We equip university flight halls, and one robotics laboratory wants aircraft that pick up and place objects in flight. We need a quadcopter with a delta arm and a two-jaw gripper beneath it.

1. Volume: 3 a year.
2. Payload: 1.2 kg, carried for a whole flight and placed anywhere in a field of 140 x 140 mm over 75 mm of height, relative to the aircraft.
3. Gripper: opens to at least 60 mm and closes with 30 N a jaw.
4. Size: 650 mm class, measured between opposite motors. At most 5.5 kg with battery, without payload.
5. Thrust: at least 1.5 times the weight with payload.
6. Flight time: at least 8 minutes with payload, on the laboratory's packs: 22.2 V, 8 Ah, 170 x 66 x 52 mm, 1.16 kg. Packs are changed between flights.
7. Transport: folds by hand without tools to at most 550 mm in any direction seen from above, propellers on.
8. Computer: takes the laboratory's 101.6 mm square board, 19 V, with fixing holes on 95 x 90.4 mm.
9. Tracking: the hall's cameras follow 14 mm reflective balls on M3 studs. At least three on the airframe and three on the arm's moving platform.
10. Safety: an overhead line must be able to catch the aircraft. One radio switch stops the rotors and cuts power to the arm, which must then come to rest without damage. No landing gear.
11. Environment: indoors, dry, 10 to 30 °C.

The maker is a small unmanned-aircraft workshop with machining, sheet cutting, composites, 3D printing and an electronics bench. Outside firms do moulding, casting, welding, gear cutting, springs and finishing.

**Design reasoning**

## What the flight and the arm must carry

- **Hover with payload:** (5.35 + 1.2) kg x 9.81 = 64 N, or 16 N a rotor.
- **Full throttle:** 26 N a rotor, 104 N in all.
- **At the jaws:** 12 N of payload, plus 30 N a jaw while they close.
- **Power off:** the arm falls under its own weight and any payload still in the jaws, and the line may have to catch the whole aircraft.

The main choices, sized at these limits:

| Choice | Taken | Alternative | Why it loses |
|---|---|---|---|
| Propeller | 16 inch | 18 inch (457 mm) | Neighbouring axes stand about 459 mm apart, so the tips would almost touch. 16 inch leaves about 50 mm |
| Folding joint | hinge below the tube | hinge above | The latch would hold the thrust: 26 N x 199 / 43 mm = 120 N |
| Shoulder drive | servo through a four-bar | upper arm on the servo's horn | The servo would carry the arm's bending, and about 1.0 N m instead of 0.8 |
| Jaws | sliding on racks | pivoting | A 60 mm finger must swing 30° to open 30 mm a side, so the faces tilt |

## Rotors and folding arms

A propeller takes about 0.019 N m per newton. Hover with payload therefore needs 0.31 N m against the motor's rated 0.33, and full throttle 0.49 against a peak of 0.55. The tubes rise outward by 5°, which leans the rotors inward.

Each tube is 20 mm outside and 18 inside. At the socket's mouth, 162 mm from the motor, full thrust gives 26 x 162 / 270 mm³ = 16 MPa. The spring pin at the root lies level, on the neutral axis. The pin at the motor end stands square to it, and together they set the motor upright.

With the hinge below, thrust presses the joint shut. The latch holds only the standing arm's weight. Lifted 25°, it lets the arm fold 90° down.

## Stacking the body

Two 2 mm plates stand 32 mm apart and hold the four root blocks and the distribution board. The computer sits in a box on top. The deck hangs on four 93 mm posts, with a side plate on each flank as a shear web. The pack and its pad take 57 mm of that height, which leaves 36 mm for the main plug, fuse and current sensor under the bottom plate. The arm base hangs 24 mm below the deck.

## Reach of the delta arm

The shoulders lie on a radius of 98 mm. The upper arms are 125 mm, the forearms 240 mm, and the platform's joints lie on a radius of 30 mm. The limits appear at a corner 113 mm off the middle:

- Toward a limb, with its upper arm 10° above level, the platform can rise to 205 mm below the shoulders.
- Away from a limb, with its upper arm 95° down, it can sink to 294 mm.

That gives 160 x 160 mm over at least 85 mm. A rod then swings asin(113 / 240) = 28° sideways. The controller allows 30° and the rod ends 36°.

## The shoulder servos, the weak point

Payload, gripper and platform weigh about 1.7 kg, so each limb lifts 5.6 N. With the upper arms 30° down, the platform sinks 0.176 m per radian, which asks 0.98 N m at the shoulder. The coupler acts 46 mm from the shoulder and 38 mm from the crank's axis, so the servo gives 0.8 N m.

The servo stalls at 2.5 N m but is rated at 0.5 for steady work. I estimate 1.5 N m at the corners of the field, where the coupler may also load the output bearing with twice its 30 N. I took this for a 77 g servo, but it fails the brief: full payload is carried only briefly and near the middle, and the computer sets it down when a servo reaches 65 °C. Before release, the three shoulders need larger servos, rated for at least 1.5 N m of steady work and with an output bearing for 60 N. Brackets, cranks and the 12 V supply must be sized to suit, and weight and flight time worked out again. None of these changes is in the model yet: it still has the 77 g servos.

The fork of each upper arm turns on two 5 x 10 x 4 bearings and a steel pin, so the servo feels only the coupler's force. The servos have no brake. Without power, each upper arm lands on two rubber feet.

## Gripper

A fourth servo turns a pinion of 12 mm pitch radius between two racks. Two jaws at 30 N need 2 x 30 x 0.012 = 0.72 N m. Friction raises that to about 0.9 N m, and I allow 1.2 N m while they close. They then hold at the rated 0.5 N m: 0.5 / (2 x 0.012) = 21 N a jaw before friction, an estimated 17 N after it. On rubber with a friction of 0.7, the payload needs 11.8 / (2 x 0.7) = 8.4 N.

The fingers stand in front of the servo, so the object hangs 54 mm to one side of the platform's middle. That tilts the platform with 0.64 N m, which the paired rods carry.

## Making three a year

At this volume nothing gets its own mould or die.

| Pieces | Material | Process and what it asks |
|---|---|---|
| Frame plates, deck, side and motor plates, arm base | phenolic laminate | routed; flat, with inside corners the cutter can follow |
| Rotor tubes, forearm rods | phenolic laminate | sawn; tube holes drilled in a jig |
| Root blocks, sockets, latches, mounts, cranks, couplers, rack guide | aluminium 6061-T6 | milled; open from few sides |
| Posts, spacers, hub plates, cones, cross shafts | aluminium 6061-T6 | turned |
| Ferrules, pinion | aluminium 7075-T6 | turned; pinion hobbed |
| Shoulder pins; bushes | stainless 303; brass C360 | turned |
| Racks | brass C360 | milled, teeth cut, nickel plated |
| Brackets, upper arms, platform, ring, gripper frame, computer case and lid, plug saddle | PA12 | sintered; bearing and shaft seats reamed, hollows need powder holes |
| Fingers, guide cover | aluminium 6061-T6 | laser-cut |
| Pads | foam, NBR | laser-cut |
| Latch springs | stainless 304 | coiled |
| Two circuit boards | FR4 | etched and assembled |

Motors, propellers, speed controllers, servos, bearings, rod ends, autopilot, receiver, regulators, adapter and connectors are bought.

## Leads across moving joints

The motor leads run inside the tubes. A loop between the plates gives the 30 mm that folding takes. The gripper's lead is clipped under one upper arm and tied to one forearm, with slack at the shoulder and the platform. Openings in the plates that leads cross have rubber grommets. The servo hub switches the arm's 12 V. It stays on only while the autopilot holds a stop line high, so a broken line also cuts the arm.

## Building and servicing it

1. Fit the root blocks, main plug, fuse, sensor and distribution board to the bottom plate.
2. Fit sockets, latches, tubes, mounts and motors; then close the frame with the top plate.
3. Build the arm base with its brackets and servos; hang the deck, then the base.
4. Slide each upper arm, bearings already in, over its bushes and pin it. Add crank and coupler.
5. Add the platform and the forearms, which are bonded on one jig to one length, then ring and gripper.
6. Fit the electronics, zero the cranks on their stops, test the switch, and only then fit the propellers and the sling.

The pack slides out at the tail once it is unplugged and its two straps are open.

## Check against the brief

| Need | Verdict |
|---|---|
| 3 a year | Met: no dedicated moulds or dies |
| 1.2 kg for a whole flight, anywhere in the field | **Missed:** 0.8 to 1.5 N m against 0.5 steady; short carries near the middle only |
| Field 140 x 140 x 75 mm | Met: 160 x 160 x 85 mm |
| Jaws open 60 mm | Met: 70 mm |
| 30 N a jaw | To be tested; allowed 1.2 N m, then holds about 17 N |
| 650 mm class | Met: 649 mm |
| 5.5 kg | **Missed** once the larger servos are in, and to be tested: the pieces add up to 5.22 kg and the leads to an estimated 0.13, so 5.35 kg in all; weigh the first one. That counts the present servos; the change to larger ones may add 0.15 kg at most, or 50 g a servo, and anything beyond that must be saved elsewhere. Servos for 1.5 N m of steady work weigh about 150 g each instead of 77, so three add 0.22 kg and make 5.57 kg: at least 0.07 kg must be saved, first in the milled motor mounts and root blocks, and more for stronger brackets and cranks |
| Thrust 1.5 times weight | To be tested: 104 / 64 = 1.6 on the rated thrust, but 104 / 66.4 = 1.57 with the larger servos. Each rotor must then show 24.9 N on the laboratory's pack, or motor and propeller must change |
| 8 minutes | To be tested: 80% of 8 Ah at an estimated 43 A gives 8.9 minutes, less what the larger servos cost in weight and current |
| Folded 550 mm, no tools | Met: hinge at 132 mm, so blade tips at 132 + 66 + 35 = 233 mm radius, so about 465 mm; blades lie along the tubes and the upper arms hang at least 70° down |
| Laboratory's pack and computer | Met, with an AS150U socket on each pack |
| Tracking balls | Met: five on the airframe, four on the platform |
| Catch line, no landing gear | Line to be tested: a cord sling runs through all four root blocks. There is no landing gear |
| Radio switch and arm's landing | To be tested, the landing also with 1.2 kg in the jaws |
| Indoors, dry, 10 to 30 °C | Met for dry rooms: no seals needed. Motor and servo temperatures at 30 °C are to be tested |

design.py (build123d, millimetres) builds the pieces and their assembly, and ends with product, the parts list, where each made piece names the folder of its shop programs. Its other words: bodies: what moves as one, the first standing still; joins: how the copies of a body hold; joints: a tree, each at 0 in the pose drawn; stops: copies that meet at the end of a range; loops: pins that close a linkage; couples: gears, screws, belts and cables; springs: their two ends; cables: drawn only; order: each copy with the way it comes from, and how far; show: about six seconds of the product at work; stands: false if it is held, hung or bolted down; mounted: what a wall, door or bench holds; yearly: how many are made in a year; spec: the ratings, loads, sizes and flows of such a product; drives: what moves each axis; tools: tool points with their payload; balances: it walks, flies, swims or balances. Part 1 of 3:

FILE: design.py
"""Aerial manipulator: a 650 mm quadcopter with a four-bar driven delta arm and a two-jaw gripper."""
import math
from collections import defaultdict
from functools import cache

from build123d import *


# ---------------------------------------------------------------- sizes: fasteners
PITCH = {2: 0.4, 2.5: 0.45, 3: 0.5, 4: 0.7}
CLEAR = {2: 2.2, 2.5: 2.7, 3: 3.4, 4: 4.5}
CAP_HEAD = {2: (3.8, 1.5), 2.5: (4.5, 2), 3: (5.5, 2.5)}  # ISO 4762: head, key
BUTTON_HEAD = {2.5: (4.7, 1.4, 1.5), 3: (5.7, 1.65, 2), 4: (7.6, 2.2, 2.5)}  # ISO 7380: head, height, key
LOCKNUT = {3: (5.5, 2.4, 4), 4: (7, 3.2, 5)}  # ISO 10511: flats, hexagon, height
INSERT_D, INSERT_L, INSERT_HOLE = 4, 6, 9
BOARD_POST, BOARD_HOLE = 10, 3.2
LEAD_IN = 0.3  # chamfer at the mouths of bores and on pilots

# ---------------------------------------------------------------- sizes: airframe (heights from midway between the centre plates)
DIAGONAL = 650
ARMS = (45, 135, 225, 315)
DIHEDRAL = 5
PLATE_T, PLATE_GAP = 2, 32
PLATE_TOP = PLATE_GAP / 2 + PLATE_T
PLATE_HALF, PLATE_WAIST, EAR_R, EAR_HALF = 87, 46, 109, 17
ROOT_R, ROOT_L, ROOT_W, ROOT_THREAD = 125, 36, 24, 7  # radius of the folding joint's face; its block
ROOT_SCREWS = [(x, y) for x in (-32, -21.5) for y in (-8.5, 8.5)]
ROOT_WINDOW, CABLE_BORE, CABLE_MOUTH = (24, 12), 13, 15  # the bore passes an XT30 plug; its mouths are countersunk
COLLAR_BORE, COLLAR_MOUTH = 16, 17  # behind each end of a tube: the plug leaves it off centre, to pass beside the spring pin
HINGE, KNUCKLE_R, KNUCKLE_W = (5, -20), 5, 12
FOLD, HEEL_REACH = 90, -5  # an arm folds down until its knuckle's heel lies under the root block, this far in
LATCH_PIVOT, LATCH_W, LATCH_POST_R, LATCH_POST_W = (-5.5, 22), 8, 5.5, 16
LATCH_TOP, LATCH_TAB, LATCH_TAIL = 30, 24, (-16, 21.6)  # the tail's lower corner lands on the root block
LATCH_LIFT, CATCH_DEPTH, CATCH_PLAY, TAIL_NOTCH = 25, 5, 0.06, (8, 9)  # the hook is clear from 18 degrees
SPRING_D, SPRING_WIRE, SPRING_COILS, SPRING_FREE, SPRING_L = 4, 0.5, 10, 16, 12  # 5 N as fitted
SPRING_FOOT, SPRING_HOLE = (-12.5, 11.5), 4.3
SPRING_SEAT, SPRING_SEAT_AT = 5.5, SPRING_FOOT[0] - 0.5  # in the latch, set toward the tail: its rim clears the coils at full lift
PIVOT_HOLE, FORK_PLAY = 3.1, 0.06
LATCH_T = LATCH_W - 0.2  # the latch stays free when its pivot screw draws the fork's ears in
FLANGE_T, FLANGE_TOP, FLANGE_R, SOCKET_L, SOCKET_LUG = 10, 24.5, 1.6, 42, 12
TUBE_PIN, SOCKET_PIN_AT, MOUNT_PIN_AT = 3, 15, -60  # a spring pin through each collar and the tube
SOCKET_SLIT_END, SOCKET_PINCH = 28, SOCKET_L - SOCKET_LUG / 2
TUBE_D, TUBE_WALL, TUBE_FROM, TUBE_PLAY = 20, 1, 4, 0.1
COLLAR_R, LUG_OUT, LUG_T, LUG_BLEND, PINCH_AT = 12, 20, 10, 5.5, 16.5
SLIT, SLIT_SAW, SLIT_DEPTH = 1.5, 32, 8  # the slit ends in the saw's curve, this far from the tube's axis
MOTOR_D, MOTOR_H, MOTOR_FOOT, MOTOR_PCD = 45, 28, 5, 25
MOTOR_TOP = COLLAR_R + PLATE_T + MOTOR_H
MOTOR_AT = round((DIAGONAL / 2 - ROOT_R + MOTOR_TOP * math.sin(math.radians(DIHEDRAL))) / math.cos(math.radians(DIHEDRAL)))
MOUNT_REAR, MOUNT_NOSE, MOUNT_HALF, MOUNT_WALL, MOUNT_FLOOR = -55, 38, 23, 1.8, 1.5
MOUNT_MOUTH, MOUNT_GRIP, MOUNT_BOSS = -80, 30, 3.8
MOUNT_SCREWS = [(x, y) for x in (-42, 21) for y in (-18.8, 18.8)]
MOUNT_PINCH, MOUNT_SLIT_END = (-74, -63), MOUNT_REAR - 8
MOUNT_VENTS = (-30, -15, 0, 15)
PHASE_SLOT, BULLET = -32, (4.6, 22)  # the phase leads' window and connectors
TUBE_L = MOTOR_AT + MOUNT_MOUTH + MOUNT_GRIP - TUBE_FROM
PHASES, PHASE_Z = (-5.5, 0, 5.5), 4.5
ESC, ESC_AT = (48, 24, 9), -4
PROP_D, PROP_HUB_D, PROP_HUB_T, PROP_HOLES, PROP_SHAFT, PROP_SEAT = 406, 20, 5, 12, 4, 30  # 16 x 5.4 inch
BLADE = [(14, 4.2, 0), (22, 3.6, 13), (33, 3.1, 17), (36, 2.7, 14), (34, 2.3, 11), (30, 1.9, 9), (25, 1.6, 7.5), (19, 1.3, 6.5), (8, 0.9, 6)]  # chord, thickness, twist, evenly from hub to tip
HUB_PLATE_T, HUB_PLATE_EDGE, HUB_PLATE_BORE = 2.5, 0.8, 4.1
MARKER_D, MARKER_STUD, MARKER_BASE = 14, 5, (12, 7)
TOP_MARKER = (-77, 0)

CASE, CASE_R, CASE_WALL, LID_T = (130, 126, 46), 8, 2.5, 3
LID_SCREWS = [(x, y) for x in (-58, 58) for y in (-56, 56)]
LID_FOOT, LID_RECESS = (9, 3), (94, 90, 1.2)
ANTENNA, ANTENNA_AT = (41, 78, 1), 21.5
NUC, NUC_AT, NUC_Z, PCB_T = 101.6, 9, 24, 1.6  # 4 x 4 inch computer board
NUC_HOLES = [(NUC_AT + x, y) for x in (-47.5, 47.5) for y in (-45.2, 45.2)]
NUC_PORTS = [(-30, 15, 15), (-10, 16, 13), (11, 15, 6), (30, 9, 10)]  # place, width, height: USB, LAN, HDMI, 19 V
LAMP = (7, 37)

POST_D, POST_L, POST_THREAD, POSTS = 8, 93, 9, [(x, y) for x in (-52, 52) for y in (-41, 41)]
DECK_TOP = -PLATE_TOP - POST_L
DECK_HALF, DECK_TRAY, DECK_LEDGE = 92, 38, (50, 90)
SIDE_Y, TAB_W, TAB_AT = POSTS[-1][1], 14, 30
BATTERY, BATTERY_PAD_T = (170, 66, 52), 5
STRAP_W, STRAP_T, STRAP_AT, STRAP_LAP = 16, 1.5, 16, 45  # two straps along the pack
AUTOPILOT, AUTOPILOT_AT, DAMPER, DAMPERS = (84, 44, 12), (4, -66), (10, 5), (72, 32)
AUTOPILOT_SOCKETS, AUTOPILOT_LAMP = [(x, 14) for x in (-21, -9, 21, 33)], (7, 13)
AUTOPILOT_OUTPUTS = [(-34, y) for y in (14, 7, 0, -7)]  # one for each speed controller
RECEIVER, RECEIVER_AT = (46, 26, 10), (-8, -58)
REGULATOR, REGULATOR_AT = (42, 50, 14), (23, -62)
ADAPTER, ADAPTER_AT = (48, 18, 15), (0, 79)
PLUG, PLUG_NOSE, PLUG_POLES, PLUG_AT = (24, 26, 14), (10, 23, 11), 12, (70, -15.5)  # each half of an AS150U pair; where they meet
PLUG_GROOVE, SADDLE, SADDLE_AT, SADDLE_PLAY = (5, 1.2), (11, 43, 17), -7.5, 0.25  # the grip in the plug's flanks, and the saddle that holds it there
SADDLE_SCREWS = [(SADDLE_AT, y) for y in (-17.5, 17.5)]
SENSOR, SENSOR_AT, SENSOR_SCREWS = (26, 16, 10), (8, 3), [(-8, 0), (8, 0)]
FUSE, FUSE_AT, FUSE_SCREWS = (72, 20, 18), (-10, -20.5), [(-24, 0), (24, 0)]  # MIDI holder: its cover takes in both M5 studs and their ring lugs
MODULE_THREAD = 5
BATTERY_WINDOW, CABLE_WINDOW, COMPUTER_WINDOW, PHASE_WINDOW, DECK_WINDOW, BASE_WINDOW = (26, 24, 6), (56, 16, 8), (12, 70, 6), (11, 18, 5.5), (16, 16, 8), (16, 16, 8)
BATTERY_WINDOW_AT, CABLE_WINDOW_AT, COMPUTER_SLOT, DECK_HOLES, BASE_WINDOW_R = (-21, 3), 62, 76, [(-47, -58), (12, 58)], 43
GROMMET_WALL, GROMMET_LIP = 1.2, 0.8

PDB, PDB_CORNER, PDB_HOLES = (96, 80), 10, [(42, 0), (0, 34), (-42, 0), (0, -34)]  # distribution board
PDB_BATTERY = [(-22, -3), (-22, 9)]  # plus, minus
OVERHANG, ON_SOLDER = 0.5, 0.06  # of the power sockets: beyond the board's edge, and above its face
PDB_MOTORS = [(x * (PDB[0] / 2 + OVERHANG), y * 18, 90 - 90 * x) for x, y in ((1, 1), (-1, 1), (-1, -1), (1, -1))]  # mouth and bearing of each rotor arm's socket
PDB_AUX = [(x, PDB[1] / 2 + OVERHANG, 90) for x in (16, -16)]  # those of the computer's and the servos' regulator
XT30, XT30_NOSE, XT30_POLES = (10.2, 5.2, 14), (8.8, 4.2, 6), 5
PDB_PILOT, PDB_SENSOR = (14, -34.5), (-14, -34.5)
BATTERY_WIRE, AUX_WIRE = 3.8, 1.5  # plated holes for 10 and 18 AWG
ARM_PLUG_AT = (-17, 60, -98)  # the delta arm's supply parts here, above the deck's ledge
HUB, HUB_HOLES = (64, 56), [(x, y) for x in (-27, 27) for y in (-14, 14)]  # servo hub board
HUB_SUPPLY = [(-14, 23), (-20, 23)]  # plus, minus
HUB_SOCKETS = [(18, 28, 90), (-32, 0, 180), (18, -28, 270), (3, 28, 90), (-14, -28, 270)]  # mouth and bearing: three limbs, adapter, stop line
SOCKET_MIDDLE, SOCKET_H, PLUG_IN = 3.5, 5.7, 3.6  # sockets: the lying ones' axis, the upright ones' mouth; how far a plug goes in
BUS_PLUG, STOP_PLUG, PILOT_PLUG, SENSOR_PLUG = (8, 4, 9), (5.5, 4, 9), (12, 2.2, 7), (6, 2.2, 7)
BUS_PITCH, PH_PITCH, PIN_ROW, PLUG_EARS = 2.5, 2, 0.55, 1.9  # Molex SPOX and JST PH; the pins' offset from the socket's middle; what the grip adds to a plug's width
USB_PLUG, USB_SHELL, USB_AT = (14, 6, 13), (12, 4.5, 9), (4, 11)  # USB type A
POWER_PLUG, POWER_BARREL, CONTACT_GRIP = (8, 13), (5.5, 9), 0.04  # 5.5 x 2.5 barrel

KNOT_Z, HOOK_Z, HOOK = 112, 153, (20, 52, 4)
KNOT_TURNS = [(-4, 9, 12), (1, 9, -14), (6, 7, 10), (11, 5, -8), (17, 5, 6), (22, 8, -12), (27, 8, 12), (32, 6, -8)]  # height, radius and lean: two knots, one over the other

# ---------------------------------------------------------------- sizes: delta arm
LIMBS = (0, 120, 240)
SPACER_D, SPACER_L, SPACER_THREAD, SPACER_R = 10, 24, 8, 60
BASE_T, BASE_FLAT, BASE_SIDE = 3, 74, 69
BASE_TOP = DECK_TOP - PLATE_T - SPACER_L
SERVO_W, SERVO_D, SERVO_HEAD, SERVO_TAIL = 35.6, 35.6, 12.3, 38.3  # MX-28 case
SERVO_HOLES = [(x, y) for x in (-15, 15) for y in (8.3, 30.3)]  # M2.5 on 30 x 22
SERVO_CLEAR = 2.9  # for those screws in sintered nylon: ISO 273 medium
HORN_D, HORN_OUT, HORN_PCD, HORN_PILOT, PILOT_PLAY = 22, 3, 16, 8, 0.02  # eight M2 on a 16 circle
SERVO_THREAD, HORN_THREAD, SERVO_SOCKETS = 7, 4.5, [(-8, 22), (8, 22)]
SERVO_R, SERVO_DROP = 60, 46  # the crank's axis: from the middle, under the base
SHOULDER = (38, 18)  # from the crank's axis
CRANK_L, COUPLER_L, ROCKER = 39, 54, (48, -18)
UPPER_L, FOREARM_L, ROD_PITCH, PLATFORM_R = 125, 240, 48, 30
SHOULDER_RANGE = (-10, 96)  # below level: the controller's upper limit, and the stop on which the arm lands without power
OUT_OF_THE_FOLD = 70  # from here down, the upper arms leave the rotor arms room to fold
STOP_FACE, STOP_END, BUMPER, BUMPERS = 22.7, -10, (10, 3), [(y, -4) for y in (-6, 6)]  # a leg of the bracket with two rubber feet
BRACKET_DOWELS, DOWEL, DOWEL_PRESS, DOWEL_PLAY = [(-20, 0), (9, 0)], (3, 8), 0.03, 0.02
BRACKET_SCREWS = [(x, y) for x in (-19, 7) for y in (-13, 13)]
BRACKET_WALL, BRACKET_RAIL, TONGUE_HALF, TONGUE_R = 4, 2.5, 12, 10
FORK_IN, FORK_OUT, FORK_R, FORK_DEPTH, ARM_WALL = 13, 19, 11.5, 15, 2.2
ARM_ROWS = [(0, 18.6, -11, 11), (22, 18.4, -10, 13), (46, 17.6, -7, 15), (70, 16.4, -3.5, 15), (92, 15, -2.5, 13), (110, 14, -4, 10), (UPPER_L, 13.4, -6.5, 6.5)]  # along, half width, belly, crown
ARM_OPENINGS, POWDER_HOLE = (78, 98), 6
LEAD_CLIPS, LEAD_CLIP, CLIP_MOUTH = [(x, 8, -5.5) for x in (82, 98)], (4, 6, 6), 2  # for the gripper's lead
ROCKER_R, ROCKER_FLANK = 7, 40
LINK_T, CRANK_W, COUPLER_R, LINK_BLEND = 4, 13, 7, 8
COUPLER_EDGES = (-5.5, 3)  # the edge toward the servo is relieved, and clears its case until the arm hangs straight
SHOULDER_BEARING = (5, 10, 4, 11.6, 0.8)  # MF105ZZ: bore, outside, width, flange, its thickness
LINK_BEARING = (3, 8, 4, 9.5, 0.9)  # F693ZZ
SEAT_PRESS, NYLON_PRESS = 0.01, 0.07
LINK_BOSS = (5.5, 1)  # on the crank, and the head of the rocker's insert: each bears on an inner ring only
SPOT_FACE, BUSH_CHANNEL = (13, 0.3), 9.4  # the seats of the shoulder bearings' flanges; the way by which the fork slides over the bushes
SHOULDER_FACE = FORK_OUT - SPOT_FACE[1] + SHOULDER_BEARING[4]
BUSH_SEAT, BUSH_COLLAR, BUSH_NOSE, BUSH_PLAY, BUSH_L = 7, 9, (6.5, 0.8), 0.02, SHOULDER_FACE - SHOULDER_BEARING[2]
PIN_D, PIN_SHANK, PIN_L, PIN_RELIEF = 4.99, 38.2, 46, (3, 1.5)
PIN_HEAD, PIN_KEY, PIN_SOCKET = (8, 3.5), 3, 2.5
BOSS_R, BOSS_HALF, SHAFT_D, SHAFT_THREAD, CONE_SPIGOT = 7, 14, 6, 8, 4
SHAFT_HALF = BOSS_HALF - CONE_SPIGOT
BALL_D, BALL_NECK, BALL_HALF, EYE_D, EYE_W, ROD_END_L, ROD_END_D = 8, 4.2, 5.5, 11.5, 3, 21, 6.5
CONE, CONE_RIM = (9, 4.4, ROD_PITCH / 2 - BALL_HALF - BOSS_HALF), 0.5
FERRULE_D, FERRULE_L, FERRULE_BORE, FERRULE_STUD, FERRULE_RELIEF = 7.5, 19, 15, 8, (2.3, 1.5)
ROD_D, ROD_WALL, GLUE_GAP = 5, 1, 0.1
BUS_LEAD, TIE, TIES = 2.6, (2.5, 0.8), (60, 120, 180)  # the gripper's lead and its ties on one rod
BESIDE_ROD = (ROD_D + BUS_LEAD) / 2
ROD_FLOAT = 0.5  # a rod ends short of its ferrule's floor, so that the bonding jig sets the forearm's length
ROD_FROM = ROD_END_L + FERRULE_L - FERRULE_BORE + ROD_FLOAT
ROD_L = FOREARM_L - 2 * ROD_FROM
PLATFORM_HALF, NECK_D, NECK_Z, PILOT_D, RING_SCREW_R = 7.5, 42, -14, 18, 14
LEAD_HOLE = 12.5  # passes a bus plug, which is 10.8 across its corners
PLATFORM_MARKER_R, FRONT_MARKER = 21, (37, 6.5)
SKIRT, SKIRT_WALL = [(NECK_D / 2, NECK_Z), (35, -21), (46, -33), (52, -45), (54, -56)], 2
SKIRT_HOLES, SKIRT_SLOT = [(178, -46), (218, -42)], (252, -46)  # bearing, height
RING_D, RING_SECTION, RING_Z, SPOKE_W = 138, (7, 5), -57, 12
RING_HUB_D, RING_ROOF, COLUMN_R, GRIPPER_FACE, GRIPPER_SQUARE = 52, 4, 4.2, -78, 30

# ---------------------------------------------------------------- sizes: gripper (x across, y up, z from the servo's horn face)
GRIPPER_AXIS = (-10, 36, -184)  # from the middle of the platform's joints
GRIPPER_FLANGE, STALK, GRIPPER_BLOCK = (70, 5), (22, 17), (48, 34, 18)
GRIPPER_LEAD = (6, -2)
MODULE, TEETH, BACKLASH = 0.8, 30, 0.12
PITCH_R, RACK_PITCH = MODULE * TEETH / 2, math.pi * MODULE
GUIDE, GUIDE_WALL, GUIDE_BORE, COVER_T, COVER_SCREW = (100, 43), 2.5, 26.4, 2, 40
RACK_L, RACK_T, RACK_BACK, RACK_PLAY = 54, 6, 19, 0.05
RACK_TIP = PITCH_R - MODULE
GUIDE_T = GUIDE_WALL + RACK_T + 2 * RACK_PLAY
PINION_L = GUIDE_T - 0.6
RACK_POST, RACK_POST_Y, FINGER_SCREWS = (7, 5.6, 30), 16, (19.5, 26.5)
FINGER_T, JAW_PAD, JAW_PAD_AT = 4, (16, 30, 2), (-33, 18)
JAW_OPEN = 70

# ---------------------------------------------------------------- ratings
PAYLOAD, THRUST, GRIP_FORCE = 1.2, 26, 30  # kg; N a rotor at full throttle; N a jaw
ROTOR_DRIVE = {"rated": 0.33, "peak": 0.55, "speed": 7000 * 6}
# MX-28 at 12 V, no brake: peak is its stall torque, and rated the fifth of that which its maker advises for steady work.
# The empty arm asks 0.3 N m on the middle line. The full payload asks 0.8 there and 1.5 at the corners of the 160 x 160 field,
# so it is carried for a short time and near the middle; the computer reads each servo's temperature and sets the load down at 65 C.
SERVO_DRIVE = {"rated": 0.5, "peak": 2.5, "speed": 55 * 6}
SQUEEZE = 1.2  # N m while the jaws close; they then hold at the rated torque, 17 N a jaw, twice what the payload needs on rubber

# ---------------------------------------------------------------- the pose
PLATFORM_AT = (-7, 0, -186)  # from the middle of the shoulder circle
JAW_GAP = 64
PROP_TURN = (95, 30, 125, 5)

UP = (Align.CENTER, Align.CENTER, Align.MIN)
DOWN = (Align.CENTER, Align.CENTER, Align.MAX)
X, Y, Z = Vector(1, 0, 0), Vector(0, 1, 0), Vector(0, 0, 1)


# ================================================================ drawing aids
def turned(point, angle):
    """A point of a sketch, turned about the origin."""
    c, s = math.cos(math.radians(angle)), math.sin(math.radians(angle))
    return point[0] * c - point[1] * s, point[0] * s + point[1] * c


def circle_of(radius, count, start=0):
    return [turned((radius, 0), start + 360 * k / count) for k in range(count)]


def facing(at, way):
    """The place of a screw or hole at a point: its head, or mouth, looks that way."""
    return Location(Plane(Vector(at), z_dir=Vector(way)))


def on_top(points, z, way=1):
    return [facing((x, y, z), (0, 0, way)) for x, y in points]


def outline(corners):
    """A face through corners (x, y, radius)."""
    bends = []
    for before, corner, after in zip(corners[-1:] + corners, corners, corners[1:] + corners[:1]):
        tip, radius = Vector(corner[:2]), corner[2]
        a, b = (Vector(before[:2]) - tip).normalized(), (Vector(after[:2]) - tip).normalized()
        half = math.radians(a.get_angle(b)) / 2
        back = radius / math.tan(half)
        bends.append((tip + a * back, tip + (a + b).normalized() * (radius / math.sin(half) - radius), tip + b * back))
    with BuildSketch(mode=Mode.PRIVATE) as face:
        with BuildLine():
            for bend, following in zip(bends, bends[1:] + bends[:1]):
                if (bend[0] - bend[2]).length > 1e-6:
                    ThreePointArc(*bend)
                if (bend[2] - following[0]).length > 1e-6:
                    Line(bend[2], following[0])
        make_face()
    return face.sketch


def window(size, more=0):
    """A rounded rectangle, slot or circle, grown by so much all round."""
    length, width, radius = size
    return outline([(x * (length / 2 + more), y * (width / 2 + more), radius + more) for x, y in ((1, 1), (-1, 1), (-1, -1), (1, -1))])


def mirrored(corners):
    """The corners of one side, followed by those of the other side of the x axis."""
    return corners + [(x, -y, r) for x, y, r in reversed(corners)]


def drill(d, depth, places):
    with Locations(*places):
        Cylinder(d / 2, depth, align=DOWN, mode=Mode.SUBTRACT)


def lead_in(d, places):
    with Locations(*places):
        Cone(d / 2 - LEAD_IN, d / 2 + LEAD_IN, 2 * LEAD_IN, align=DOWN, mode=Mode.SUBTRACT)


def bore(d, depth, places):
    drill(d, depth, places)
    lead_in(d, places)


def both_faces(at, half):
    """The two mouths of a bore along y."""
    return [facing(Vector(at) + Y * half * side, Y * side) for side in (-1, 1)]


def tap(d, depth, places):
    """A blind tapped hole, drilled three pitches deeper."""
    drill(d - PITCH[d], depth + 3 * PITCH[d], places)
    drill(d, depth, places)


def block(size, at, align=UP, mode=Mode.ADD):
    with Locations(at):
        Box(*size, align=align, mode=mode)


def spun(points):
    """A turned solid about z, from its (radius, z) points."""
    with BuildPart(mode=Mode.PRIVATE) as part:
        with BuildSketch(Plane.XZ):
            with BuildLine():
                Polyline(*points, close=True)
            make_face()
        revolve(axis=Axis.Z)
    return part.part


def female(d, start, way, depth):
    return {"male": False, "d": d, "pitch": PITCH[d], "from": list(start), "to": list(Vector(start) + Vector(way) * depth)}


def male(d, start, way, length):
    return {**female(d, start, way, length), "male": True}


# ================================================================ standard parts
@cache
def make_cap_screw(d, length):
    head, key = CAP_HEAD[d]
    with BuildPart() as screw:
        Cylinder(head / 2, d, align=UP)
        chamfer(screw.edges().sort_by(Axis.Z)[-1], d / 10)
        Cylinder(d / 2, length, align=DOWN)
        chamfer(screw.edges().sort_by(Axis.Z)[0], d * 0.12)
        with BuildSketch(Plane.XY.offset(d)):
            RegularPolygon(key / 2, 6, major_radius=False)
        extrude(amount=-0.55 * d, mode=Mode.SUBTRACT)
    return screw.part


@cache
def make_button_screw(d, length):
    head, height, key = BUTTON_HEAD[d]
    with BuildPart() as screw:
        with BuildSketch(Plane.XZ):
            with BuildLine():
                Polyline((0.62 * key, height), (0, height), (0, -length), (0.38 * d, -length), (d / 2, 0.12 * d - length), (d / 2, 0), (head / 2, 0), (head / 2, 0.15 * height))
                RadiusArc((head / 2, 0.15 * height), (0.62 * key, height), -0.6 * head)
            make_face()
        revolve(axis=Axis.Z)
        with BuildSketch(Plane.XY.offset(height)):
            RegularPolygon(key / 2, 6, major_radius=False)
        extrude(amount=-0.6 * height, mode=Mode.SUBTRACT)
    return screw.part


@cache
def make_locknut(d):
    flats, hexagon, height = LOCKNUT[d]
    with BuildPart() as nut:
        with BuildSketch():
            RegularPolygon(flats / 2, 6, major_radius=False)
        extrude(amount=hexagon)
        with Locations((0, 0, hexagon)):
            Cone(0.47 * flats, 0.4 * flats, height - hexagon, align=UP)
        Hole(d / 2)
    return nut.part


@cache
def make_insert():
    with BuildPart() as insert:
        Cylinder(INSERT_D / 2, INSERT_L, align=DOWN)
        Hole(3 / 2)
    return insert.part


@cache
def make_headed_insert():
    with BuildPart() as insert:
        Cylinder(INSERT_D / 2, INSERT_L, align=DOWN)
        Cylinder(LINK_BOSS[0] / 2, LINK_BOSS[1], align=UP)
        Hole(3 / 2)
    return insert.part


@cache
def make_dowel():
    with BuildPart() as dowel:
        Cylinder(DOWEL[0] / 2, DOWEL[1], align=UP)
        chamfer(dowel.edges().filter_by(GeomType.CIRCLE), LEAD_IN)
    return dowel.part


@cache
def make_spring_pin():
    with BuildPart() as pin:
        Cylinder(TUBE_PIN / 2, 2 * COLLAR_R)
        chamfer(pin.edges().filter_by(GeomType.CIRCLE), LEAD_IN)
        Hole(0.3 * TUBE_PIN)
    return pin.part


@cache
def make_bumper():
    """It sticks on with its face at z = 0."""
    d, height = BUMPER
    with BuildPart() as bumper:
        Cone(0.42 * d, d / 2, height, align=DOWN)
    return bumper.part


@cache
def make_board_post():
    with BuildPart() as post:
        with BuildSketch():
            RegularPolygon(5.5 / 2, 6, major_radius=False)
        extrude(amount=BOARD_POST)
        Hole(3 / 2)
    return post.part


@cache
def make_inner_ring(bearing):
    """Bearings lie with the flange's outer face on z = 0 and reach down."""
    bore, outside, width = bearing[:3]
    with BuildPart() as ring:
        Cylinder((bore + 0.36 * (outside - bore)) / 2, width, align=DOWN)
        Hole(bore / 2)
    return ring.part


@cache
def make_outer_ring(bearing):
    bore, outside, width, flange, flange_t = bearing
    inner, shield = (bore + 0.36 * (outside - bore)) / 2 + 0.03, (bore + 0.72 * (outside - bore)) / 2
    return spun([(inner, -0.3), (shield, -0.3), (shield, 0), (flange / 2, 0), (flange / 2, -flange_t), (outside / 2, -flange_t),
                 (outside / 2, -width), (shield, -width), (shield, 0.3 - width), (inner, 0.3 - width)])


# ================================================================ airframe
def plate_outline():
    quarter = [(PLATE_HALF, PLATE_WAIST, 12), (*turned((EAR_R, -EAR_HALF), 45), 4), (*turned((EAR_R, EAR_HALF), 45), 4), (PLATE_WAIST, PLATE_HALF, 12)]
    return outline([(*turned(c, a), c[2]) for a in (0, 90, 180, 270) for c in quarter])


PLATE_SCREWS = [turned((ROOT_R + x, y), a) for a in ARMS for x, y in ROOT_SCREWS]
TAB_SLOTS = [(x, y) for x in (-TAB_AT, TAB_AT) for y in (-SIDE_Y, SIDE_Y)]
TAB_SLOT = (TAB_W + 5, PLATE_T + 0.2)
SPACERS = circle_of(SPACER_R, 3, 60)
POWER_SCREWS = [(x + u, y + v) for (x, y), holes in ((PLUG_AT, SADDLE_SCREWS), (FUSE_AT, FUSE_SCREWS), (SENSOR_AT, SENSOR_SCREWS)) for u, v in holes]


@cache
def make_top_plate():
    with BuildPart() as plate:
        with BuildSketch():
            add(plate_outline())
            with Locations(*PLATE_SCREWS, *NUC_HOLES):
                Circle(CLEAR[3] / 2, mode=Mode.SUBTRACT)
            with Locations((COMPUTER_SLOT, 0)):
                add(window(COMPUTER_WINDOW), mode=Mode.SUBTRACT)
            with PolarLocations(EAR_R, len(ARMS), ARMS[0]):  # room for the latches' tails
                RectangleRounded(2 * TAIL_NOTCH[0], TAIL_NOTCH[1], 2, mode=Mode.SUBTRACT)
            with GridLocations(44, 38, 2, 2):  # lightening windows under the case
                RectangleRounded(36, 30, 6, mode=Mode.SUBTRACT)
        extrude(amount=PLATE_T)
    return plate.part


@cache
def make_bottom_plate():
    with BuildPart() as plate:
        with BuildSketch():
            add(plate_outline())
            with Locations(*PLATE_SCREWS, *PDB_HOLES, *POWER_SCREWS):
                Circle(CLEAR[3] / 2, mode=Mode.SUBTRACT)
            with Locations(*POSTS):
                Circle(CLEAR[4] / 2, mode=Mode.SUBTRACT)
            with Locations(*TAB_SLOTS):
                SlotOverall(*TAB_SLOT, mode=Mode.SUBTRACT)
            with Locations(BATTERY_WINDOW_AT):
                add(window(BATTERY_WINDOW), mode=Mode.SUBTRACT)
            with Locations((0, -CABLE_WINDOW_AT), (0, CABLE_WINDOW_AT)):
                add(window(CABLE_WINDOW), mode=Mode.SUBTRACT)
            with Locations((-66, 0)):  # lightening
                RectangleRounded(22, 56, 6, mode=Mode.SUBTRACT)
        extrude(amount=PLATE_T)
    return plate.part


@cache
def make_deck():
    side = [(DECK_HALF, DECK_TRAY, 4), (DECK_LEDGE[0] + 16, DECK_TRAY, 6), (*DECK_LEDGE, 6)]
    with BuildPart() as deck:
        with BuildSketch():
            add(outline(mirrored(side + [(-x, y, r) for x, y, r in reversed(side)])))
            with Locations(*POSTS, *SPACERS):
                Circle(CLEAR[4] / 2, mode=Mode.SUBTRACT)
            with Locations(*TAB_SLOTS):
                SlotOverall(*TAB_SLOT, mode=Mode.SUBTRACT)
            with GridLocations(BATTERY[0] + STRAP_T, 2 * STRAP_AT, 2, 2):
                SlotOverall(STRAP_W + 4, STRAP_T + 1, rotation=90, mode=Mode.SUBTRACT)
            with Locations(*DECK_HOLES):
                Circle(DECK_WINDOW[2], mode=Mode.SUBTRACT)
            RectangleRounded(28, 44, 6, mode=Mode.SUBTRACT)  # lightening
        extrude(amount=PLATE_T)
    return deck.part


@cache
def make_side_plate():
    """A shear web between two posts; its tabs stand in the bottom plate and the deck."""
    half, high, tip = POSTS[-1][0] - POST_D / 2 - 0.05, POST_L / 2 - 0.02, POST_L / 2 + PLATE_T - 0.2
    edge = [(half, high, 2)]
    for x in (TAB_AT, -TAB_AT):
        edge += [(x + TAB_W / 2, high, 1), (x + TAB_W / 2, tip, 0.5), (x - TAB_W / 2, tip, 0.5), (x - TAB_W / 2, high, 1)]
    with BuildPart() as plate:
        with BuildSketch():
            add(outline(mirrored(edge + [(-half, high, 2)])))
            with Locations((0, -33)):
                SlotOverall(30, 8, mode=Mode.SUBTRACT)
        extrude(amount=PLATE_T)
    return plate.part


def leaned(x, z):
    """A point of the tube socket, in the root block's side view."""
    return turned((x, z), DIHEDRAL)


def unfolded(x, z):
    """The point of the tube socket that comes to this point of the root block when the arm is folded."""
    u, v = turned((x, z), -DIHEDRAL)
    u, v = turned((u - HINGE[0], v - HINGE[1]), FOLD)
    return HINGE[0] + u, HINGE[1] + v


def countersink(d, mouth, places):
    with Locations(*places):
        Cone(d / 2, mouth / 2, (mouth - d) / 2, align=DOWN, mode=Mode.SUBTRACT)


LEAN = Rot(0, -DIHEDRAL, 0)


@cache
def make_root_block():
    """Origin in the middle of the folding joint's face: hinge fork below, latch fork above."""
    half, post, ear = PLATE_GAP / 2, LATCH_PIVOT[1] + LATCH_POST_R, HINGE[0] + KNUCKLE_R
    post_foot = -2 * LATCH_POST_R / math.cos(math.radians(DIHEDRAL)) - half * math.tan(math.radians(DIHEDRAL))
    side = [(-ROOT_L, -half, 1), (-11, -half, 3), (*leaned(-6, HINGE[1] - KNUCKLE_R), 4), (*leaned(ear, HINGE[1] - KNUCKLE_R), KNUCKLE_R),
            (*leaned(ear, HINGE[1] + KNUCKLE_R), KNUCKLE_R), (*leaned(0, HINGE[1] + KNUCKLE_R), 3), (*leaned(0, post), LATCH_POST_R),
            (*leaned(-2 * LATCH_POST_R, post), LATCH_POST_R), (post_foot, half, 3), (-ROOT_L, half, 1)]
    pivots = [(leaned(*HINGE), ROOT_W), (leaned(*LATCH_PIVOT), LATCH_POST_W)]
    with BuildPart() as root:
        with BuildSketch(Plane.XZ):
            add(outline(side))
            with Locations((-ROOT_L / 2, 0)):
                RectangleRounded(*ROOT_WINDOW, 4, mode=Mode.SUBTRACT)
        extrude(amount=ROOT_W / 2, both=True)
        block((ROOT_L, LATCH_W + FORK_PLAY, post), (0, 0, half), mode=Mode.SUBTRACT)
        for y in (-1, 1):
            block((ROOT_L, ROOT_W, post), (0, y * (LATCH_POST_W + ROOT_W) / 2, half), mode=Mode.SUBTRACT)
        block((2 * ROOT_L, KNUCKLE_W + FORK_PLAY, post), (0, 0, -half), DOWN, Mode.SUBTRACT)
        with BuildSketch(Plane.XY.offset(-half)):  # room for the knuckle's neck
            with Locations((HINGE[0] + 3, 0)):
                RectangleRounded(22, KNUCKLE_W + FORK_PLAY, 3.2)
        extrude(amount=half - COLLAR_R + 1, mode=Mode.SUBTRACT)
        drill(CABLE_BORE, 2 * ROOT_L, [facing((-ROOT_L, 0, 0), -X)])
        countersink(CABLE_BORE - 1, CABLE_MOUTH, [LEAN * facing((0, 0, 0), X), facing((-ROOT_L, 0, 0), -X)])
        drill(SPRING_HOLE, SPRING_L, [LEAN * Pos(SPRING_FOOT[0], 0, SPRING_FOOT[1] + SPRING_L)])
        tap(3, ROOT_THREAD, on_top(ROOT_SCREWS, half) + on_top(ROOT_SCREWS, -half, -1))
        for (x, z), width in pivots:
            drill(3, width, [facing((x, -width / 2, z), -Y)])
            drill(PIVOT_HOLE, width / 2, [facing((x, -width / 2, z), -Y)])
    return root.part


def collar_section():
    """A round clamp with its pinch lug toward -x."""
    with BuildSketch(mode=Mode.PRIVATE) as section:
        Circle(COLLAR_R)
        Rectangle(LUG_OUT, LUG_T, align=(Align.MAX, Align.CENTER))
        fillet(section.vertices().filter_by(lambda v: -COLLAR_R < v.X < 0), LUG_BLEND)
        fillet(section.vertices().group_by(Axis.X)[0], 1)
    return section.sketch


def slit_section(mouth, end):
    """What the slitting saw takes from the lug's side (-y) of a collar along x, between its mouth and the saw's last place."""
    with BuildSketch(mode=Mode.PRIVATE) as cut:
        with Locations(((mouth + end) / 2, -SLIT_DEPTH - SLIT_SAW / 2)):
            SlotCenterToCenter(abs(end - mouth), SLIT_SAW)
    return cut.sketch


@cache
def make_tube_socket():
    """Origin on the tube's axis in the joint's face. Thrust closes the joint; the latch holds the flange when the rotors stand."""
    knuckle_end = HINGE[1] - KNUCKLE_R
    instep, heel = unfolded(1, -PLATE_GAP / 2), unfolded(HEEL_REACH, -PLATE_GAP / 2)
    with BuildPart() as socket:
        extrude(Plane((FLANGE_T, 0, 0), x_dir=Z, z_dir=X) * collar_section(), SOCKET_L - FLANGE_T, dir=X)
        with BuildSketch(Plane.XZ):  # the lug stays only at the mouth
            add(outline([(FLANGE_T, -COLLAR_R, 3), (SOCKET_L - SOCKET_LUG, -COLLAR_R, 3), (SOCKET_L - SOCKET_LUG, knuckle_end, 0), (FLANGE_T, knuckle_end, 0)]))
        extrude(amount=COLLAR_R, both=True, mode=Mode.SUBTRACT)
        with BuildSketch(Plane.XZ):
            add(outline([(0, -COLLAR_R, 0), (FLANGE_T, -COLLAR_R, 0), (FLANGE_T, FLANGE_TOP, FLANGE_R), (0, FLANGE_TOP, FLANGE_R)]))
        extrude(amount=ROOT_W / 2, both=True)
        with BuildSketch(Plane.XZ):
            add(outline([(0, -COLLAR_R, 0), (0, HINGE[1] - 2, 3), (*instep, 3), (*heel, 0.8), (heel[0] + 4, heel[1], 1.5), (FLANGE_T, HINGE[1] - 3, KNUCKLE_R), (FLANGE_T, -COLLAR_R, 0)]))
        extrude(amount=KNUCKLE_W / 2, both=True)
        bore(TUBE_D + TUBE_PLAY, SOCKET_L - TUBE_FROM, [facing((SOCKET_L, 0, 0), X)])
        drill(COLLAR_BORE, SOCKET_L, [facing((SOCKET_L, 0, 0), X)])
        extrude(Plane.XZ * slit_section(SOCKET_L, SOCKET_SLIT_END), SLIT / 2, both=True, mode=Mode.SUBTRACT)
        countersink(COLLAR_BORE, COLLAR_MOUTH, [facing((0, 0, 0), -X)])
        drill(TUBE_PIN, 2 * COLLAR_R + 2, [facing((SOCKET_PIN_AT, -COLLAR_R - 1, 0), -Y)])
        drill(PIVOT_HOLE, KNUCKLE_W, [facing((HINGE[0], -KNUCKLE_W / 2, HINGE[1]), -Y)])
        drill(3, ROOT_W, [facing((SOCKET_PINCH, -COLLAR_R, -PINCH_AT), -Y)])
        drill(CLEAR[3], COLLAR_R, [facing((SOCKET_PINCH, -COLLAR_R, -PINCH_AT), -Y)])
    return socket.part


@cache
def make_latch():
    """Drawn in the socket's side view: a sprung hook with a finger tab, and a ramp on which the flange snaps in.

    The flange bears on it just above its pivot, so the arm's weight draws it shut. Its foot holds it ready while the arm is folded.
    """
    (tail, under), catch, tip = LATCH_TAIL, FLANGE_T + CATCH_PLAY, FLANGE_TOP - CATCH_DEPTH
    tail_side = [(tail - 3, LATCH_TOP - 1, 1), (tail - 3, under + 4.5, 1), (tail, under, 1), (-9, under, 1.6), (-7, 17.2, 2), (-2.6, 16.3, 0.5), (-0.6, LATCH_PIVOT[1], 3)]
    hook_side = [(-0.6, FLANGE_TOP, 1.5), (catch, FLANGE_TOP, 1.5), (catch, tip, 0.4), (catch + 1.2, tip, 0.5), (catch + 10, LATCH_TOP - 3, 3), (LATCH_TAB, LATCH_TOP - 1, 1), (LATCH_TAB, LATCH_TOP + 2, 1),
                 (catch, LATCH_TOP, 10), (LATCH_PIVOT[0], LATCH_TOP, 10)]
    with BuildPart() as latch:
        with BuildSketch():
            add(outline(tail_side + hook_side))
            with Locations(LATCH_PIVOT):
                Circle(PIVOT_HOLE / 2, mode=Mode.SUBTRACT)
        extrude(amount=LATCH_T)
        drill(SPRING_SEAT, SPRING_FOOT[1] + SPRING_L - under, [facing((SPRING_SEAT_AT, under, LATCH_T / 2), -Y)])
    return latch.part


@cache
def make_latch_spring():
    return sleeve(SPRING_D, SPRING_L, SPRING_D - 2 * SPRING_WIRE)


TUBE_HOLES = [((TUBE_D / 2, 0, SOCKET_PIN_AT - TUBE_FROM), X), ((0, TUBE_D / 2, MOTOR_AT + MOUNT_PIN_AT - TUBE_FROM), Y)]


@cache
def make_rotor_tube():
    """Its two pin holes stand square to each other: they set the motor upright, and keep the arm together."""
    with BuildPart() as tube:
        Cylinder(TUBE_D / 2, TUBE_L, align=UP)
        Hole(TUBE_D / 2 - TUBE_WALL)
        drill(PIVOT_HOLE, TUBE_D + 2, [facing(Vector(at) + way, way) for at, way in TUBE_HOLES])
    return tube.part


def mount_outline(rear_corner=0):
    return outline(mirrored([(MOUNT_NOSE, 11, 6), (26, MOUNT_HALF, 8), (-46, MOUNT_HALF, 10), (MOUNT_REAR, LUG_OUT, rear_corner)]))


def mount_pocket():
    rear, side, nose = MOUNT_MOUTH + MOUNT_GRIP + 2, MOUNT_HALF - MOUNT_WALL, MOUNT_NOSE - MARKER_STUD - 4
    (x0, _), (x1, y) = MOUNT_SCREWS[0], MOUNT_SCREWS[-1]
    return outline(mirrored([(nose, y - MOUNT_BOSS, 3.2), (x1 - MOUNT_BOSS, y - MOUNT_BOSS, 2.8), (x1 - MOUNT_BOSS, side, 3.2),
                             (x0 + MOUNT_BOSS, side, 3.2), (x0 + MOUNT_BOSS, y - MOUNT_BOSS, 2.8), (rear, y - MOUNT_BOSS, 3.2)]))


@cache
def make_motor_mount():
    """A tray for the speed controller, with a collar for the tube. Origin where the motor's axis meets the tube's."""
    with BuildPart() as mount:
        extrude(mount_outline(), COLLAR_R, both=True)
        extrude(Plane((MOUNT_MOUTH, 0, 0), x_dir=Y, z_dir=X) * collar_section(), MOUNT_REAR - MOUNT_MOUTH, dir=X)
        extrude(Plane.XY.offset(MOUNT_FLOOR - COLLAR_R) * mount_pocket(), 2 * COLLAR_R, dir=Z, mode=Mode.SUBTRACT)
        with BuildSketch(Plane.XY.offset(-COLLAR_R)):
            with Locations(*[(x, 0) for x in MOUNT_VENTS]):
                SlotOverall(30, 7, rotation=90)
        extrude(amount=MOUNT_FLOOR, mode=Mode.SUBTRACT)
        bore(TUBE_D + TUBE_PLAY, MOUNT_GRIP, [facing((MOUNT_MOUTH, 0, 0), -X)])
        drill(COLLAR_BORE, MOUNT_GRIP + 4, [facing((MOUNT_MOUTH, 0, 0), -X)])
        extrude(slit_section(MOUNT_MOUTH, MOUNT_SLIT_END), SLIT / 2, both=True, mode=Mode.SUBTRACT)
        drill(CLEAR[3], 2 * COLLAR_R, on_top(MOUNT_SCREWS, COLLAR_R))
        pinch = on_top([(x, -PINCH_AT) for x in MOUNT_PINCH], COLLAR_R)
        drill(3, 2 * COLLAR_R, pinch)
        drill(CLEAR[3], COLLAR_R, pinch)
        drill(TUBE_PIN, 2 * COLLAR_R + 2, on_top([(MOUNT_PIN_AT, 0)], COLLAR_R + 1))
        tap(3, MARKER_STUD + 1, [facing((MOUNT_NOSE, 0, 0), X)])
    return mount.part


MOTOR_SCREWS = circle_of(MOTOR_PCD / 2, 4, 45)  # motor foot: four M3 on a 25 circle
PROP_SCREWS = circle_of(PROP_HOLES / 2, 2)  # propeller hub: two M3, 12 apart


@cache
def make_motor_plate():
    with BuildPart() as plate:
        with BuildSketch():
            add(mount_outline(2))
            with Locations(*MOUNT_SCREWS, *MOTOR_SCREWS):
                Circle(CLEAR[3] / 2, mode=Mode.SUBTRACT)
            Circle(5, mode=Mode.SUBTRACT)
            with Locations((PHASE_SLOT, 0)):
                add(window(PHASE_WINDOW), mode=Mode.SUBTRACT)
        extrude(amount=PLATE_T)
    return plate.part


@cache
def make_motor_stator():
    """Foot, bearing tower and twelve wound teeth of a 4010 outrunner."""
    with BuildPart() as stator:
        Cylinder(MOTOR_D / 2 - 0.5, MOTOR_FOOT, align=UP)
        chamfer(stator.edges().sort_by(Axis.Z)[-1], 1)
        Cylinder(7, 21, align=UP)
        with BuildSketch(Plane.XY.offset(9)):
            Circle(20)
            Circle(18.5, mode=Mode.SUBTRACT)
            with PolarLocations(19, 12, 15):
                Rectangle(4, 2, mode=Mode.SUBTRACT)
            Circle(11)
            with PolarLocations(14.8, 12):
                Rectangle(8.4, 5)
        extrude(amount=10)
        Hole(PROP_SHAFT / 2 + 0.02)
        drill(3, MOTOR_FOOT, on_top(MOTOR_SCREWS, 0, -1))
    return stator.part


@cache
def make_motor_bell():
    """The can with its fourteen magnets, the vented top and the shaft."""
    rim = MOTOR_D / 2
    with BuildPart() as bell:
        add(spun([(0, 0.5), (PROP_SHAFT / 2, 0.5), (PROP_SHAFT / 2, 21.1), (4, 21.1), (PROP_HUB_D / 2, 23), (PROP_HUB_D / 2, MOTOR_H - 2), (rim - 1, MOTOR_H - 4.5), (rim - 1, MOTOR_FOOT + 1), (rim, MOTOR_FOOT + 1),
                  (rim, MOTOR_H - 4), (rim - 2, MOTOR_H - 2), (PROP_HUB_D / 2, MOTOR_H), (PROP_HUB_D / 2, PROP_SEAT), (PROP_SHAFT / 2, PROP_SEAT), (PROP_SHAFT / 2, PROP_SEAT + 7), (0, PROP_SEAT + 7)]))
        with BuildSketch(Plane.XY.offset(8.5)):
            with PolarLocations(rim - 1.4, 14):
                Rectangle(1.6, 7)
        extrude(amount=11)
        drill(7, 8, on_top(circle_of(15.5, 6, 30), PROP_SEAT))
        drill(3, 6, on_top(PROP_SCREWS, PROP_SEAT))
    return bell.part


@cache
def make_propeller(hand):
    """Two blades; hand 1 turns anticlockwise from above."""
    with BuildPart(mode=Mode.PRIVATE) as blade:
        for k, (chord, thickness, twist) in enumerate(BLADE):
            with BuildSketch(Plane.YZ.offset(PROP_SHAFT + (PROP_D / 2 - PROP_SHAFT) * k / (len(BLADE) - 1))):
                with BuildLine():
                    for rise in (0.6, -0.4):
                        ThreePointArc(*[turned(p, hand * twist) for p in ((-chord / 2, 0), (0, rise * thickness), (chord / 2, 0))])
                make_face()
        loft()
    with BuildPart() as prop:
        Cylinder(PROP_HUB_D / 2, PROP_HUB_T, align=UP)
        with Locations((0, 0, 0.42 * PROP_HUB_T)), PolarLocations(0, 2):
            add(blade.part)
        drill(PROP_SHAFT + 0.05, PROP_HUB_T, on_top([(0, 0)], PROP_HUB_T))
        drill(PIVOT_HOLE, PROP_HUB_T, on_top(PROP_SCREWS, PROP_HUB_T))
    return prop.part


@cache
def make_hub_plate():
    with BuildPart() as plate:
        Cylinder(PROP_HUB_D / 2, HUB_PLATE_T, align=UP)
        chamfer(plate.edges().sort_by(Axis.Z)[-1], HUB_PLATE_EDGE)
        Hole(HUB_PLATE_BORE / 2)
        drill(CLEAR[3], HUB_PLATE_T, on_top(PROP_SCREWS, HUB_PLATE_T))
    return plate.part


def tapped_post(d, length, thread, depth):
    with BuildPart() as post:
        Cylinder(d / 2, length, align=UP)
        chamfer(post.edges().filter_by(GeomType.CIRCLE), 0.3)
        tap(thread, depth, on_top([(0, 0)], length) + on_top([(0, 0)], 0, -1))
    return post.part


@cache
def make_deck_post():
    return tapped_post(POST_D, POST_L, 4, POST_THREAD)


@cache
def make_base_spacer():
    return tapped_post(SPACER_D, SPACER_L, 4, SPACER_THREAD)


@cache
def make_marker():
    """Origin under the ball; the stud points down."""
    with BuildPart() as marker:
        with Locations((0, 0, MARKER_D / 2 - 0.6)):
            Sphere(MARKER_D / 2)
        split(bisect_by=Plane.XY, keep=Keep.TOP)
        Cylinder(3 / 2, MARKER_STUD, align=DOWN)
    return marker.part


@cache
def make_marker_base():
    d, height = MARKER_BASE
    return spun([(0, 0), (d / 2, 0), (d / 2, 2), (3.2, height), (1.5, height), (1.5, 1), (0, 1)])

# ================================================================ computer, battery and electronics
@cache
def make_computer_case():
    length, width, height = CASE
    with BuildPart() as case:
        with BuildSketch():
            RectangleRounded(length, width, CASE_R)
        extrude(amount=height)
        with BuildSketch(Plane.XY.offset(CASE_WALL)):
            RectangleRounded(length - 2 * CASE_WALL, width - 2 * CASE_WALL, CASE_R - CASE_WALL)
        extrude(amount=height, mode=Mode.SUBTRACT)
        with BuildSketch():  # columns for the lid's screws
            with Locations(*[(x + math.copysign(1, x), y + math.copysign(1, y)) for x, y in LID_SCREWS]):
                RectangleRounded(11, 11, 4)
            RectangleRounded(length - 1, width - 1, CASE_R, mode=Mode.INTERSECT)
        extrude(amount=height)
        with Locations(*NUC_HOLES):
            Cylinder(4, NUC_Z, align=UP)
        for y in (-1, 1):  # a shallow panel with air slots in each flank
            with BuildSketch(Plane.XZ.offset(y * width / 2)):
                with Locations((0, 27)):
                    RectangleRounded(104, 26, 3)
            extrude(amount=0.8, both=True, mode=Mode.SUBTRACT)
            with BuildSketch(Plane.XZ.offset(y * width / 2)):
                with Locations((0, 21)), GridLocations(32, 4.5, 3, 3):
                    SlotOverall(27, 1.8)
            extrude(amount=CASE_WALL + 1, both=True, mode=Mode.SUBTRACT)
        with BuildSketch(Plane.YZ.offset(length / 2)):  # ports and the blower's outlet
            for y, w, h in NUC_PORTS:
                with Locations((y, NUC_Z + PCB_T + h / 2)):
                    RectangleRounded(w + 1, h + 1, 1)
            with Locations((0, 15)), GridLocations(7, 0, 9, 1):
                SlotOverall(12, 4, rotation=90)
        extrude(amount=-CASE_WALL - 0.5, mode=Mode.SUBTRACT)
        drill(5.3, CASE_WALL + 1, [facing((-length / 2, *LAMP), -X)])
        bore(INSERT_D, INSERT_HOLE, on_top(LID_SCREWS, height) + on_top(NUC_HOLES, NUC_Z) + on_top(NUC_HOLES, 0, -1))
    return case.part


ANTENNA_HOLES = [(x, ANTENNA[1] / 2 + 3) for x in (-ANTENNA_AT, ANTENNA_AT)]


@cache
def make_computer_lid():
    length, width, _ = CASE
    with BuildPart() as lid:
        with BuildSketch():
            RectangleRounded(length, width, CASE_R)
        extrude(amount=LID_T)
        chamfer(lid.edges().group_by(Axis.Z)[-1], 1.5)
        with BuildSketch(Plane.XY.offset(LID_T)):
            RectangleRounded(*LID_RECESS[:2], 3)
        extrude(amount=-LID_RECESS[2], mode=Mode.SUBTRACT)
        with BuildSketch():  # lips that locate it in the case
            with GridLocations(length - 2 * CASE_WALL - 2.6, 0, 2, 1):
                Rectangle(2, 90)
            with GridLocations(0, width - 2 * CASE_WALL - 2.6, 1, 2):
                Rectangle(94, 2)
        extrude(amount=-2)
        chamfer(lid.edges().group_by(Axis.Z)[0], 2 * LEAD_IN)
        with Locations(*LID_SCREWS):
            Cylinder(LID_FOOT[0] / 2, LID_T + LID_FOOT[1], align=UP)
        drill(CLEAR[3], LID_T + LID_FOOT[1], on_top(LID_SCREWS, LID_T + LID_FOOT[1]))
        drill(4, LID_T, on_top(ANTENNA_HOLES, LID_T))
    return lid.part


USB_MOUTHS = [Location(Plane((NUC / 2 + 2, NUC_PORTS[0][0], PCB_T + z), x_dir=Y, z_dir=X)) for z in USB_AT]
POWER_MOUTH = facing((NUC / 2 + 2, NUC_PORTS[-1][0], PCB_T + NUC_PORTS[-1][2] / 2), X)


@cache
def make_computer():
    """The board lies on z = 0, with blower and heat sink under it, memory, disk and ports on top."""
    with BuildPart() as board:
        with BuildSketch():
            RectangleRounded(NUC, NUC, 3)
            with Locations(*[(x - NUC_AT, y) for x, y in NUC_HOLES]):
                Circle(BOARD_HOLE / 2, mode=Mode.SUBTRACT)
        extrude(amount=PCB_T)
        with Locations((-6, 0)):
            Cylinder(36, 14, align=DOWN)
        block((40, 58, 14), (18, 0, 0), DOWN)
        with Locations((0, 0, -1)), GridLocations(0, 4, 1, 15):
            block((14, 1, 13), (44, 0, 0), DOWN)
        drill(40, 6, on_top([(-6, 0)], -14, -1))
        block((30, 70, 8), (-24, 0, PCB_T))
        block((22, 80, 4), (8, 0, PCB_T))
        for y, w, h in NUC_PORTS:
            block((18, w, h), (NUC / 2 - 7, y, PCB_T))
        with Locations(*USB_MOUTHS):
            Box(USB_SHELL[0], USB_SHELL[1] - CONTACT_GRIP, USB_SHELL[2], align=DOWN, mode=Mode.SUBTRACT)
        drill(POWER_BARREL[0] - CONTACT_GRIP, POWER_BARREL[1], [POWER_MOUTH])
    return board.part


@cache
def housing(size, edge=2):
    """The outside of a boxed module, standing on z = 0."""
    with BuildPart() as module:
        Box(*size, align=UP)
        fillet(module.edges().filter_by(Axis.Z), edge)
        chamfer(module.edges().group_by(Axis.Z)[-1], min(0.4 * edge, 0.8, size[2] / 4))
    return module.part


@cache
def finned(size, fins):
    with BuildPart() as module:
        add(housing(size))
        with Locations((0, 0, size[2])), GridLocations(0, size[1] / (fins + 1), 1, fins):
            Box(size[0], size[1] / (fins + 1) / 2, 3, align=DOWN, mode=Mode.SUBTRACT)
    return module.part


@cache
def make_autopilot():
    with BuildPart() as pilot:
        add(housing(AUTOPILOT, 5))
        with Locations(*on_top(AUTOPILOT_SOCKETS, AUTOPILOT[2])):
            Box(11, 4.5, 1.5, align=UP)
        with Locations(*on_top(AUTOPILOT_OUTPUTS, AUTOPILOT[2])):
            Box(STOP_PLUG[0] + 0.2, STOP_PLUG[1] + 1, PLUG_IN, align=DOWN, mode=Mode.SUBTRACT)
    return pilot.part


@cache
def make_lens():
    return spun([(0, 0), (4, 0), (4, 0.8), (2.5, 1.8), (0, 1.8)])


@cache
def make_lamp():
    with BuildPart() as lamp:
        Cylinder(5.8 / 2, 1, align=UP)
        Cylinder(5 / 2, 6.1, align=UP)
        with Locations((0, 0, 6.1)):
            Sphere(5 / 2)
        Box(3, 0.5, 4, align=DOWN)
    return lamp.part


@cache
def make_battery():
    with BuildPart() as pack:
        Box(*BATTERY, align=UP)
        fillet(pack.edges(), 4)
    return pack.part


STRAP_H = BATTERY[2] + BATTERY_PAD_T + PLATE_T


@cache
def make_strap():
    """A band along the pack, round its ends, the pad and the deck. It is lapped and opened on the tail end, outside the side plates."""
    half = BATTERY[0] / 2
    with BuildPart() as strap:
        with BuildSketch(Plane.XZ):
            add(outline([(x * (half + STRAP_T), z, r) for x, z, r in [(1, -STRAP_T, STRAP_T), (1, STRAP_H + STRAP_T, 4 + STRAP_T), (-1, STRAP_H + STRAP_T, 4 + STRAP_T), (-1, -STRAP_T, STRAP_T)]]))
            add(outline([(x * half, z, r) for x, z, r in [(1, 0, 0), (1, STRAP_H, 4), (-1, STRAP_H, 4), (-1, 0, 0)]]), mode=Mode.SUBTRACT)
            with Locations((half + STRAP_T, STRAP_H / 2)):
                Rectangle(2 * STRAP_T, STRAP_LAP)
        extrude(amount=STRAP_W / 2, both=True)
    return strap.part


@cache
def make_battery_pad():
    """Foam: it covers the screw head under the battery."""
    with BuildPart() as pad:
        with BuildSketch():
            RectangleRounded(BATTERY[0] - 8, BATTERY[1] - 6, 4)
        extrude(amount=BATTERY_PAD_T)
    return pad.part


@cache
def make_damping_pad():
    with BuildPart() as pad:
        with BuildSketch():
            RectangleRounded(DAMPER[0], DAMPER[0], 1)
        extrude(amount=DAMPER[1])
    return pad.part


@cache
def make_grommet(size, plate_t=PLATE_T):
    """Origin in the middle of the plate."""
    with BuildPart() as grommet:
        with BuildSketch():
            add(window(size, GROMMET_LIP))
            add(window(size, -GROMMET_WALL), mode=Mode.SUBTRACT)
        extrude(amount=plate_t / 2 + GROMMET_WALL, both=True)
        with BuildSketch():
            add(window(size, 2 * GROMMET_LIP))
            add(window(size), mode=Mode.SUBTRACT)
        extrude(amount=plate_t / 2, both=True, mode=Mode.SUBTRACT)
    return grommet.part


@cache
def make_battery_connector(male):
    """Origin in the face where the halves meet. The aircraft's plug, with pins in a shroud, lies toward -x; the pack's socket, with sunk contacts, toward +x."""
    side, (deep, wide, high) = -1 if male else 1, PLUG_NOSE
    poles = [facing((-deep, y, 0), -X) for y in (-PLUG_POLES / 2, PLUG_POLES / 2)]
    with BuildPart() as half:
        with Locations((side * PLUG[0] / 2, 0, -PLUG[2] / 2)):
            add(housing(PLUG))
        with Locations((-side * SADDLE_AT, 0, 0)), GridLocations(0, PLUG[1], 1, 2):
            Box(PLUG_GROOVE[0], 2 * PLUG_GROOVE[1], PLUG[2], mode=Mode.SUBTRACT)
        Box(deep, wide, high - CONTACT_GRIP * male, align=(Align.MAX, Align.CENTER, Align.CENTER), mode=Mode.SUBTRACT if male else Mode.ADD)
        with Locations(*poles):
            Cylinder(3, deep - 2, align=DOWN, mode=Mode.ADD if male else Mode.SUBTRACT)
    return half.part


@cache
def make_plug_saddle():
    """Holds the aircraft's plug against the bottom plate; its ribs stand in the plug's grip and take the pull. Same origin as the plug."""
    foot = -PLUG[2] / 2
    with BuildPart() as saddle:
        block(SADDLE, (SADDLE_AT, 0, foot))
        fillet(saddle.edges().filter_by(Axis.X).group_by(Axis.Z)[-1], 3)
        block((SADDLE[0], PLUG[1] + 2 * SADDLE_PLAY, PLUG[2] + SADDLE_PLAY), (SADDLE_AT, 0, foot), mode=Mode.SUBTRACT)
        with Locations((SADDLE_AT, 0, foot + LEAD_IN)), GridLocations(0, PLUG[1] + 2 * SADDLE_PLAY, 1, 2):
            Box(PLUG_GROOVE[0] - 2 * SADDLE_PLAY, 2 * PLUG_GROOVE[1], PLUG[2], align=UP)
        bore(INSERT_D, INSERT_HOLE, on_top(SADDLE_SCREWS, foot, -1))
    return saddle.part


@cache
def make_main_fuse():
    with BuildPart() as holder:
        add(housing(FUSE))
        with BuildSketch(Plane.XY.offset(FUSE[2] / 3)):  # the cover's seam
            Rectangle(*FUSE[:2])
            RectangleRounded(FUSE[0] - 0.8, FUSE[1] - 0.8, 1.6, mode=Mode.SUBTRACT)
        extrude(amount=-0.5, mode=Mode.SUBTRACT)
        drill(3, MODULE_THREAD, on_top(FUSE_SCREWS, 0, -1))
    return holder.part


@cache
def make_current_sensor():
    with BuildPart() as sensor:
        add(housing(SENSOR))
        drill(3, MODULE_THREAD, on_top(SENSOR_SCREWS, 0, -1))
    return sensor.part


@cache
def make_lead_connector(male):
    """XT30, from the face where the halves meet along z. The plug's shroud goes over the socket's nose."""
    wide, high, deep = XT30_NOSE
    with BuildPart() as half:
        Box(*XT30, align=UP)
        chamfer(half.edges().filter_by(Axis.Z).group_by(Axis.X)[0], 0.6)
        Box(wide, high - CONTACT_GRIP * male, deep, align=UP if male else DOWN, mode=Mode.SUBTRACT if male else Mode.ADD)
    return half.part
